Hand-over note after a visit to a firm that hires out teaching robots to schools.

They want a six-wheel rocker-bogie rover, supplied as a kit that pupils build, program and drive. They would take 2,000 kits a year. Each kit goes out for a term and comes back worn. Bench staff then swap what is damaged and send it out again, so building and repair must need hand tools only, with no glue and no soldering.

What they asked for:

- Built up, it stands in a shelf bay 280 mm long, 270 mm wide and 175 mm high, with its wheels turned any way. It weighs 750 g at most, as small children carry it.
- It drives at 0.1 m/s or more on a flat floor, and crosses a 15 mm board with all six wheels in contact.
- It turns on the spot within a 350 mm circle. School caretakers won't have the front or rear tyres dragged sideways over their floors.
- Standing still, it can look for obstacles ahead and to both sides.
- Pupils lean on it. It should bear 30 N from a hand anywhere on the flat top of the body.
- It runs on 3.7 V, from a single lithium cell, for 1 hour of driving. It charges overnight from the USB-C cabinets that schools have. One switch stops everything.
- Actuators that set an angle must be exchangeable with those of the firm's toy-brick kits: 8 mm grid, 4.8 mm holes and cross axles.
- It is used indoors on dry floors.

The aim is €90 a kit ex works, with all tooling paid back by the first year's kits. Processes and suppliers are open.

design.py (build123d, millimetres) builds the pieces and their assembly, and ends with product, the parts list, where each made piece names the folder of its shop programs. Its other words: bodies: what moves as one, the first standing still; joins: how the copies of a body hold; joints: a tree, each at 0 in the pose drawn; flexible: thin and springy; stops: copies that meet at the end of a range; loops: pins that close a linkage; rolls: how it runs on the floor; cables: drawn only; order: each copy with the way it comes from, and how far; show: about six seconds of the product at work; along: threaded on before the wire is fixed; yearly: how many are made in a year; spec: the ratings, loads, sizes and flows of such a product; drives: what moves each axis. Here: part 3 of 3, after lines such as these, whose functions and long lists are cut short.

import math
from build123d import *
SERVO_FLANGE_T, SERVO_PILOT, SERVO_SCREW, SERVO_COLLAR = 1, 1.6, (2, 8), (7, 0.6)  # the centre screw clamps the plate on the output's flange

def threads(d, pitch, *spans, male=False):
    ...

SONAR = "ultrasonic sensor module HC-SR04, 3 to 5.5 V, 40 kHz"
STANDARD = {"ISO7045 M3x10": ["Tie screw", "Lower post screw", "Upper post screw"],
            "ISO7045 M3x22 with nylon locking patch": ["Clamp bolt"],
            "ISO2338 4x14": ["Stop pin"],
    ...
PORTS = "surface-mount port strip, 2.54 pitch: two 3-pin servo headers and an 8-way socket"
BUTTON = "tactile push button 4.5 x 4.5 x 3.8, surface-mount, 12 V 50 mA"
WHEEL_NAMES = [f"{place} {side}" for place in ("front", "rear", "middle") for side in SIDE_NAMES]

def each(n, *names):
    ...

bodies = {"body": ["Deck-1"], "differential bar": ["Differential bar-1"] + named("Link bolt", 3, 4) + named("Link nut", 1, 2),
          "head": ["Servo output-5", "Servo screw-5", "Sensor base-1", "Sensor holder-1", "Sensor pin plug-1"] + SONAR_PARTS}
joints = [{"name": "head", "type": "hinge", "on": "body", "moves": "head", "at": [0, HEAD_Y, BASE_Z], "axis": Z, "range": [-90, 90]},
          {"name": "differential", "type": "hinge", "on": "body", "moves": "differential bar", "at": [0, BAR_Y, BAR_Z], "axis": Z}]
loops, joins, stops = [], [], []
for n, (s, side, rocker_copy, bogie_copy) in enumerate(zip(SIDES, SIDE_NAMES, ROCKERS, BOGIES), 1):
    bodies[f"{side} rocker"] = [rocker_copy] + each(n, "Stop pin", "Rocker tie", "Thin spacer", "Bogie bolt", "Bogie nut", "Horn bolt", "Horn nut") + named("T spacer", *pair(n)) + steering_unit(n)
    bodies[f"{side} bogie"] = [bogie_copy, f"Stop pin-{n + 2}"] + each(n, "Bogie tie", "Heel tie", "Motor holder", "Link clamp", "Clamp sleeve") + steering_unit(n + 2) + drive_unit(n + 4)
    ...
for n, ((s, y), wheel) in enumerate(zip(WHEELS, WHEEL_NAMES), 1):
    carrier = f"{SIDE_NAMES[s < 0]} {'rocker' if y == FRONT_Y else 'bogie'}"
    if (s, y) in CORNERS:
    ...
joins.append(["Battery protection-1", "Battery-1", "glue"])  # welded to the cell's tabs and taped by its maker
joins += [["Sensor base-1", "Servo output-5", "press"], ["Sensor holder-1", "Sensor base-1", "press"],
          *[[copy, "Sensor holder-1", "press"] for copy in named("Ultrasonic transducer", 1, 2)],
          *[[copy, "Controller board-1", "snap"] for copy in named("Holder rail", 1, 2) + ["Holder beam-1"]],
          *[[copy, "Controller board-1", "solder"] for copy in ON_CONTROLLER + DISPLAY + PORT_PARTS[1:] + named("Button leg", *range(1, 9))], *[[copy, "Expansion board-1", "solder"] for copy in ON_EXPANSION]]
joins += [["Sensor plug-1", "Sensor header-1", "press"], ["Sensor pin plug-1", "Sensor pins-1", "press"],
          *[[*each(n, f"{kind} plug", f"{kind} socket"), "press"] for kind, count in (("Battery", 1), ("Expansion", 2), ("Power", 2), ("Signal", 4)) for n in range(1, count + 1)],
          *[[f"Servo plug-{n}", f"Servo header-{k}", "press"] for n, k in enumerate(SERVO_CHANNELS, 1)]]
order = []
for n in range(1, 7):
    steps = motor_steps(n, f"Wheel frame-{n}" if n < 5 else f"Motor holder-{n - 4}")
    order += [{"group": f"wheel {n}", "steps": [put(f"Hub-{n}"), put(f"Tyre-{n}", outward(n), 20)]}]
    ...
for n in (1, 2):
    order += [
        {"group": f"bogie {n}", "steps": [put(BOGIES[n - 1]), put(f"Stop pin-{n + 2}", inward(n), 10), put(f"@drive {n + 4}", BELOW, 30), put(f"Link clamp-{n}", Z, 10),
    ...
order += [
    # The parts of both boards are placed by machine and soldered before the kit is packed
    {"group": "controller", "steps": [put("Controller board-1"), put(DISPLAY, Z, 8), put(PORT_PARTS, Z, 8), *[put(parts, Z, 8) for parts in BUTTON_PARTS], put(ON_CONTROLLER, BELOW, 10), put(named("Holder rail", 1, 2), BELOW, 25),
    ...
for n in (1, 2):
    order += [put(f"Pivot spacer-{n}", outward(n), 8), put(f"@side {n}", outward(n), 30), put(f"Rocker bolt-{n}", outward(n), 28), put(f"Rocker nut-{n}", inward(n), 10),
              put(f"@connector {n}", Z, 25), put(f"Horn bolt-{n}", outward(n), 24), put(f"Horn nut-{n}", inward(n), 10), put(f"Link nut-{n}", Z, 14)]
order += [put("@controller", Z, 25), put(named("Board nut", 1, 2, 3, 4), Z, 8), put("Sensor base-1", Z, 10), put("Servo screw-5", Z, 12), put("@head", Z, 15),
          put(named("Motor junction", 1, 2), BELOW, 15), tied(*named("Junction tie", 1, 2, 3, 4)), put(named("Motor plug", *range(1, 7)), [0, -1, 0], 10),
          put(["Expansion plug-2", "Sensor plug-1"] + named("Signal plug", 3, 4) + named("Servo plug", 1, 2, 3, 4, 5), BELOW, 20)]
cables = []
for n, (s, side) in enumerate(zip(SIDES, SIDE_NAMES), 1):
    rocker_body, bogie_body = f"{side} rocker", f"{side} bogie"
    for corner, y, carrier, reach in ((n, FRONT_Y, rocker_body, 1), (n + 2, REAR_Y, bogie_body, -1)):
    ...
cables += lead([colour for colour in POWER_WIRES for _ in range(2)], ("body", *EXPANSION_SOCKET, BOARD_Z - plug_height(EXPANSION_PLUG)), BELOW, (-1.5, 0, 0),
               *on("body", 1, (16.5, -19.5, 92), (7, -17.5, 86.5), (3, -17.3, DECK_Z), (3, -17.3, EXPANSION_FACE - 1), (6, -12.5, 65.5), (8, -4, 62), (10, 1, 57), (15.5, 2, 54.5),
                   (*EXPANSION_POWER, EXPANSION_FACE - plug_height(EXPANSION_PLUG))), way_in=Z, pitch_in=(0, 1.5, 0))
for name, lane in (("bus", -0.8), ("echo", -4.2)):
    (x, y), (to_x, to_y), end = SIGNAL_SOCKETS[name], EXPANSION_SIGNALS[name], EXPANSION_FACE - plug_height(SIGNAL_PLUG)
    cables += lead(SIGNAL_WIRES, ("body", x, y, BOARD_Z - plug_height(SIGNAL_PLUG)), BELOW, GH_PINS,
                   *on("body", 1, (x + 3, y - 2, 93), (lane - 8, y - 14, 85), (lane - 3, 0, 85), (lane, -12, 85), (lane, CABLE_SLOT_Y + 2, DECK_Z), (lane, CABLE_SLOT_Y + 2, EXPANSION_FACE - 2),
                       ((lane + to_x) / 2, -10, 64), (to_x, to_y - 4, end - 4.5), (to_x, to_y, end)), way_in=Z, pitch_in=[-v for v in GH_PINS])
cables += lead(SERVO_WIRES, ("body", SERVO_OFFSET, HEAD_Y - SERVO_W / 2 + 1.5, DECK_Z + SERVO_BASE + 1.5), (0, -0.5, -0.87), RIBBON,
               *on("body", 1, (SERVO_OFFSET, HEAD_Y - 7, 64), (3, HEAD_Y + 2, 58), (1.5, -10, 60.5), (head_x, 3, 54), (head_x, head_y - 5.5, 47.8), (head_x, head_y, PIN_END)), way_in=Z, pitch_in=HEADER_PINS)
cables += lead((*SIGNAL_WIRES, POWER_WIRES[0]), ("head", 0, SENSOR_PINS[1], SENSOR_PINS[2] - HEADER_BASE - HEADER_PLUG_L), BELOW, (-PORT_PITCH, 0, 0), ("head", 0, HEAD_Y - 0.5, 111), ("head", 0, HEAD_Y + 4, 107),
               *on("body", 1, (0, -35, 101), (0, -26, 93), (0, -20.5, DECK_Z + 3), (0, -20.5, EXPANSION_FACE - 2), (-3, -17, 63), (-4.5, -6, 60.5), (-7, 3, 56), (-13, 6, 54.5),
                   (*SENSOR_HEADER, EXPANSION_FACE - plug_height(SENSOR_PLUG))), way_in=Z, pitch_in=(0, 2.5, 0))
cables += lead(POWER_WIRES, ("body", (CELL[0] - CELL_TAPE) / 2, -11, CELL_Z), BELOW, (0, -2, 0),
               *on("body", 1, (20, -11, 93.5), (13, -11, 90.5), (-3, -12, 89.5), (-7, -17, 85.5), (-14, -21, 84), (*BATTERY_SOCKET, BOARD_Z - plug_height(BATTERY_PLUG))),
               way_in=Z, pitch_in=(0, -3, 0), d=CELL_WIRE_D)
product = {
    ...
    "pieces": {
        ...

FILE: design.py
        "Servo screw": {"bought": "thread-forming screw for plastics 2 x 8, pan head with a 7 mm collar", "material": "steel", "finish": "zinc steel", "grams": 0.4,
                        "threads": threads(SERVO_SCREW[0], -0.9, (0, -SERVO_SCREW[1]), male=True)},
        "Sensor pins": {"bought": SONAR, "material": "brass contacts in nylon", "finish": "black plastic", "grams": 0.3},
        "Infrared sensor": {"bought": "reflective infrared sensor TCRT5000, leads formed flat", "material": "tinned leads in a plastic case", "finish": "black plastic", "grams": 0.3},
        "Display LED": {"bought": "addressable RGB LED 2427, surface-mount, 3.3 to 5.5 V, 5 mA a colour", "material": "tinned leads in a plastic case", "finish": "white plastic", "grams": 0.02},
        "Button case": {"bought": BUTTON, "material": "PA6", "finish": "black plastic", "grams": 0.08},
        "Button plate": {"bought": BUTTON, "material": "stainless steel 304", "finish": "steel", "grams": 0.02},
        "Button leg": {"bought": BUTTON, "material": "brass", "finish": "tin", "grams": 0.005},
        "Port socket": {"bought": PORTS, "material": "PA6", "finish": "black plastic", "grams": 0.7},
        "Port contact": {"bought": PORTS, "material": "brass", "finish": "gold", "grams": 0.02},
        "Port pin": {"bought": PORTS, "material": "brass", "finish": "gold", "grams": 0.04},
        "Power socket": {"bought": "JST PH board socket, 2 ways, upright, 2 A", "material": "brass contacts in nylon", "finish": "white plastic", "grams": 0.3},
        **{name: {"bought": "JST PH plug on its lead, 2 ways, 2 A", "material": "nylon", "finish": "white plastic", "grams": 0.2} for name in ("Power plug", "Motor plug")},
        "Motor junction": {"bought": "splitter on its lead: three JST PH sockets in parallel, 2 ways, 2 A", "material": "brass contacts in nylon", "finish": "white plastic", "grams": 1.5},
        "Battery socket": {"bought": "Micro-Fit 3.0 board socket, 2 ways, upright, 8.5 A", "material": "brass contacts in nylon", "finish": "black plastic", "grams": 0.7},
        "Battery plug": {"bought": "Micro-Fit 3.0 plug on its lead, 2 ways, 8.5 A", "material": "nylon", "finish": "black plastic", "grams": 0.5},
        "Expansion socket": {"bought": "CLIK-Mate 1.5 board socket, 4 ways, upright, 3 A a contact", "material": "brass contacts in nylon", "finish": "white plastic", "grams": 0.5},
        "Expansion plug": {"bought": "CLIK-Mate 1.5 plug on its lead, 4 ways, 3 A a contact", "material": "nylon", "finish": "white plastic", "grams": 0.3},
        "Signal socket": {"bought": "JST GH board socket, 3 ways, upright, 1 A", "material": "brass contacts in nylon", "finish": "white plastic", "grams": 0.2},
        "Signal plug": {"bought": "JST GH plug on its lead, 3 ways, 1 A", "material": "nylon", "finish": "white plastic", "grams": 0.1},
        "Servo header": {"bought": "board connector, upright pin header, 3 ways, 2.54 pitch, 3 A", "material": "brass contacts in nylon", "finish": "black plastic", "grams": 0.2},
        "Servo plug": {"bought": "servo plug on its lead, 3 ways, plus in the middle, 3 A", "material": "nylon", "finish": "black plastic", "grams": 0.4},
        "Sensor header": {"bought": "JST XH board socket, 4 ways, upright, 3 A", "material": "brass contacts in nylon", "finish": "white plastic", "grams": 0.4},
        "Sensor plug": {"bought": "JST XH plug on its lead, 4 ways, 3 A", "material": "nylon", "finish": "white plastic", "grams": 0.4},
        "Sensor pin plug": {"bought": "plug on its lead, 4 ways, 2.54 pitch, with a polarising rib", "material": "nylon", "finish": "black plastic", "grams": 0.5},
        **{name: {"bought": size} for size, names in STANDARD.items() for name in names},
    },
    "bodies": bodies,
    "joins": joins,
    "joints": joints,
    "stops": stops,
    "loops": loops,
    "rolls": {"along": [0, -1, 0], "wheels": [[f"{wheel} wheel", f"Tyre-{n}"] for n, wheel in enumerate(WHEEL_NAMES, 1)]},
    "drives": [*[{"joint": f"{wheel} wheel", "by": each(n, "Gearmotor", "Gearmotor shaft"), "rated": 0.03, "peak": 0.07, "speed": 360}  # on the cell's 3.7 V
                 for n, wheel in enumerate(WHEEL_NAMES, 1)],
               *[{"joint": joint, "by": each(n, "Servo case", "Servo output"), "rated": 0.05, "peak": 0.16, "speed": 600}  # on the 4.8 V rail
                 for n, joint in enumerate([f"{wheel} steering" for wheel in WHEEL_NAMES[:4]] + ["head"], 1)]],
    "cables": cables,
    "order": order,
    "show": [{"move": {"roll": 120, "head": 60}, "seconds": 1.4},
             {"move": {"head": -60, "front left steering": -48, "front right steering": 48, "rear left steering": 46, "rear right steering": -46}, "seconds": 1.2},
             {"move": {"head": 0, **{f"{wheel} steering": 0 for wheel in WHEEL_NAMES[:4]}}, "seconds": 1},
             {"move": {"left rocker": -10, "left bogie": 15, "right bogie": -15}, "seconds": 0.8},
             {"move": {"left rocker": 0, "left bogie": 0, "right bogie": 0}, "seconds": 0.8},
             {"move": {"roll": 240}, "seconds": 1.2}],
    "spec": {"grams": 600, "volts": 3.7, "run_hours": 1},
}
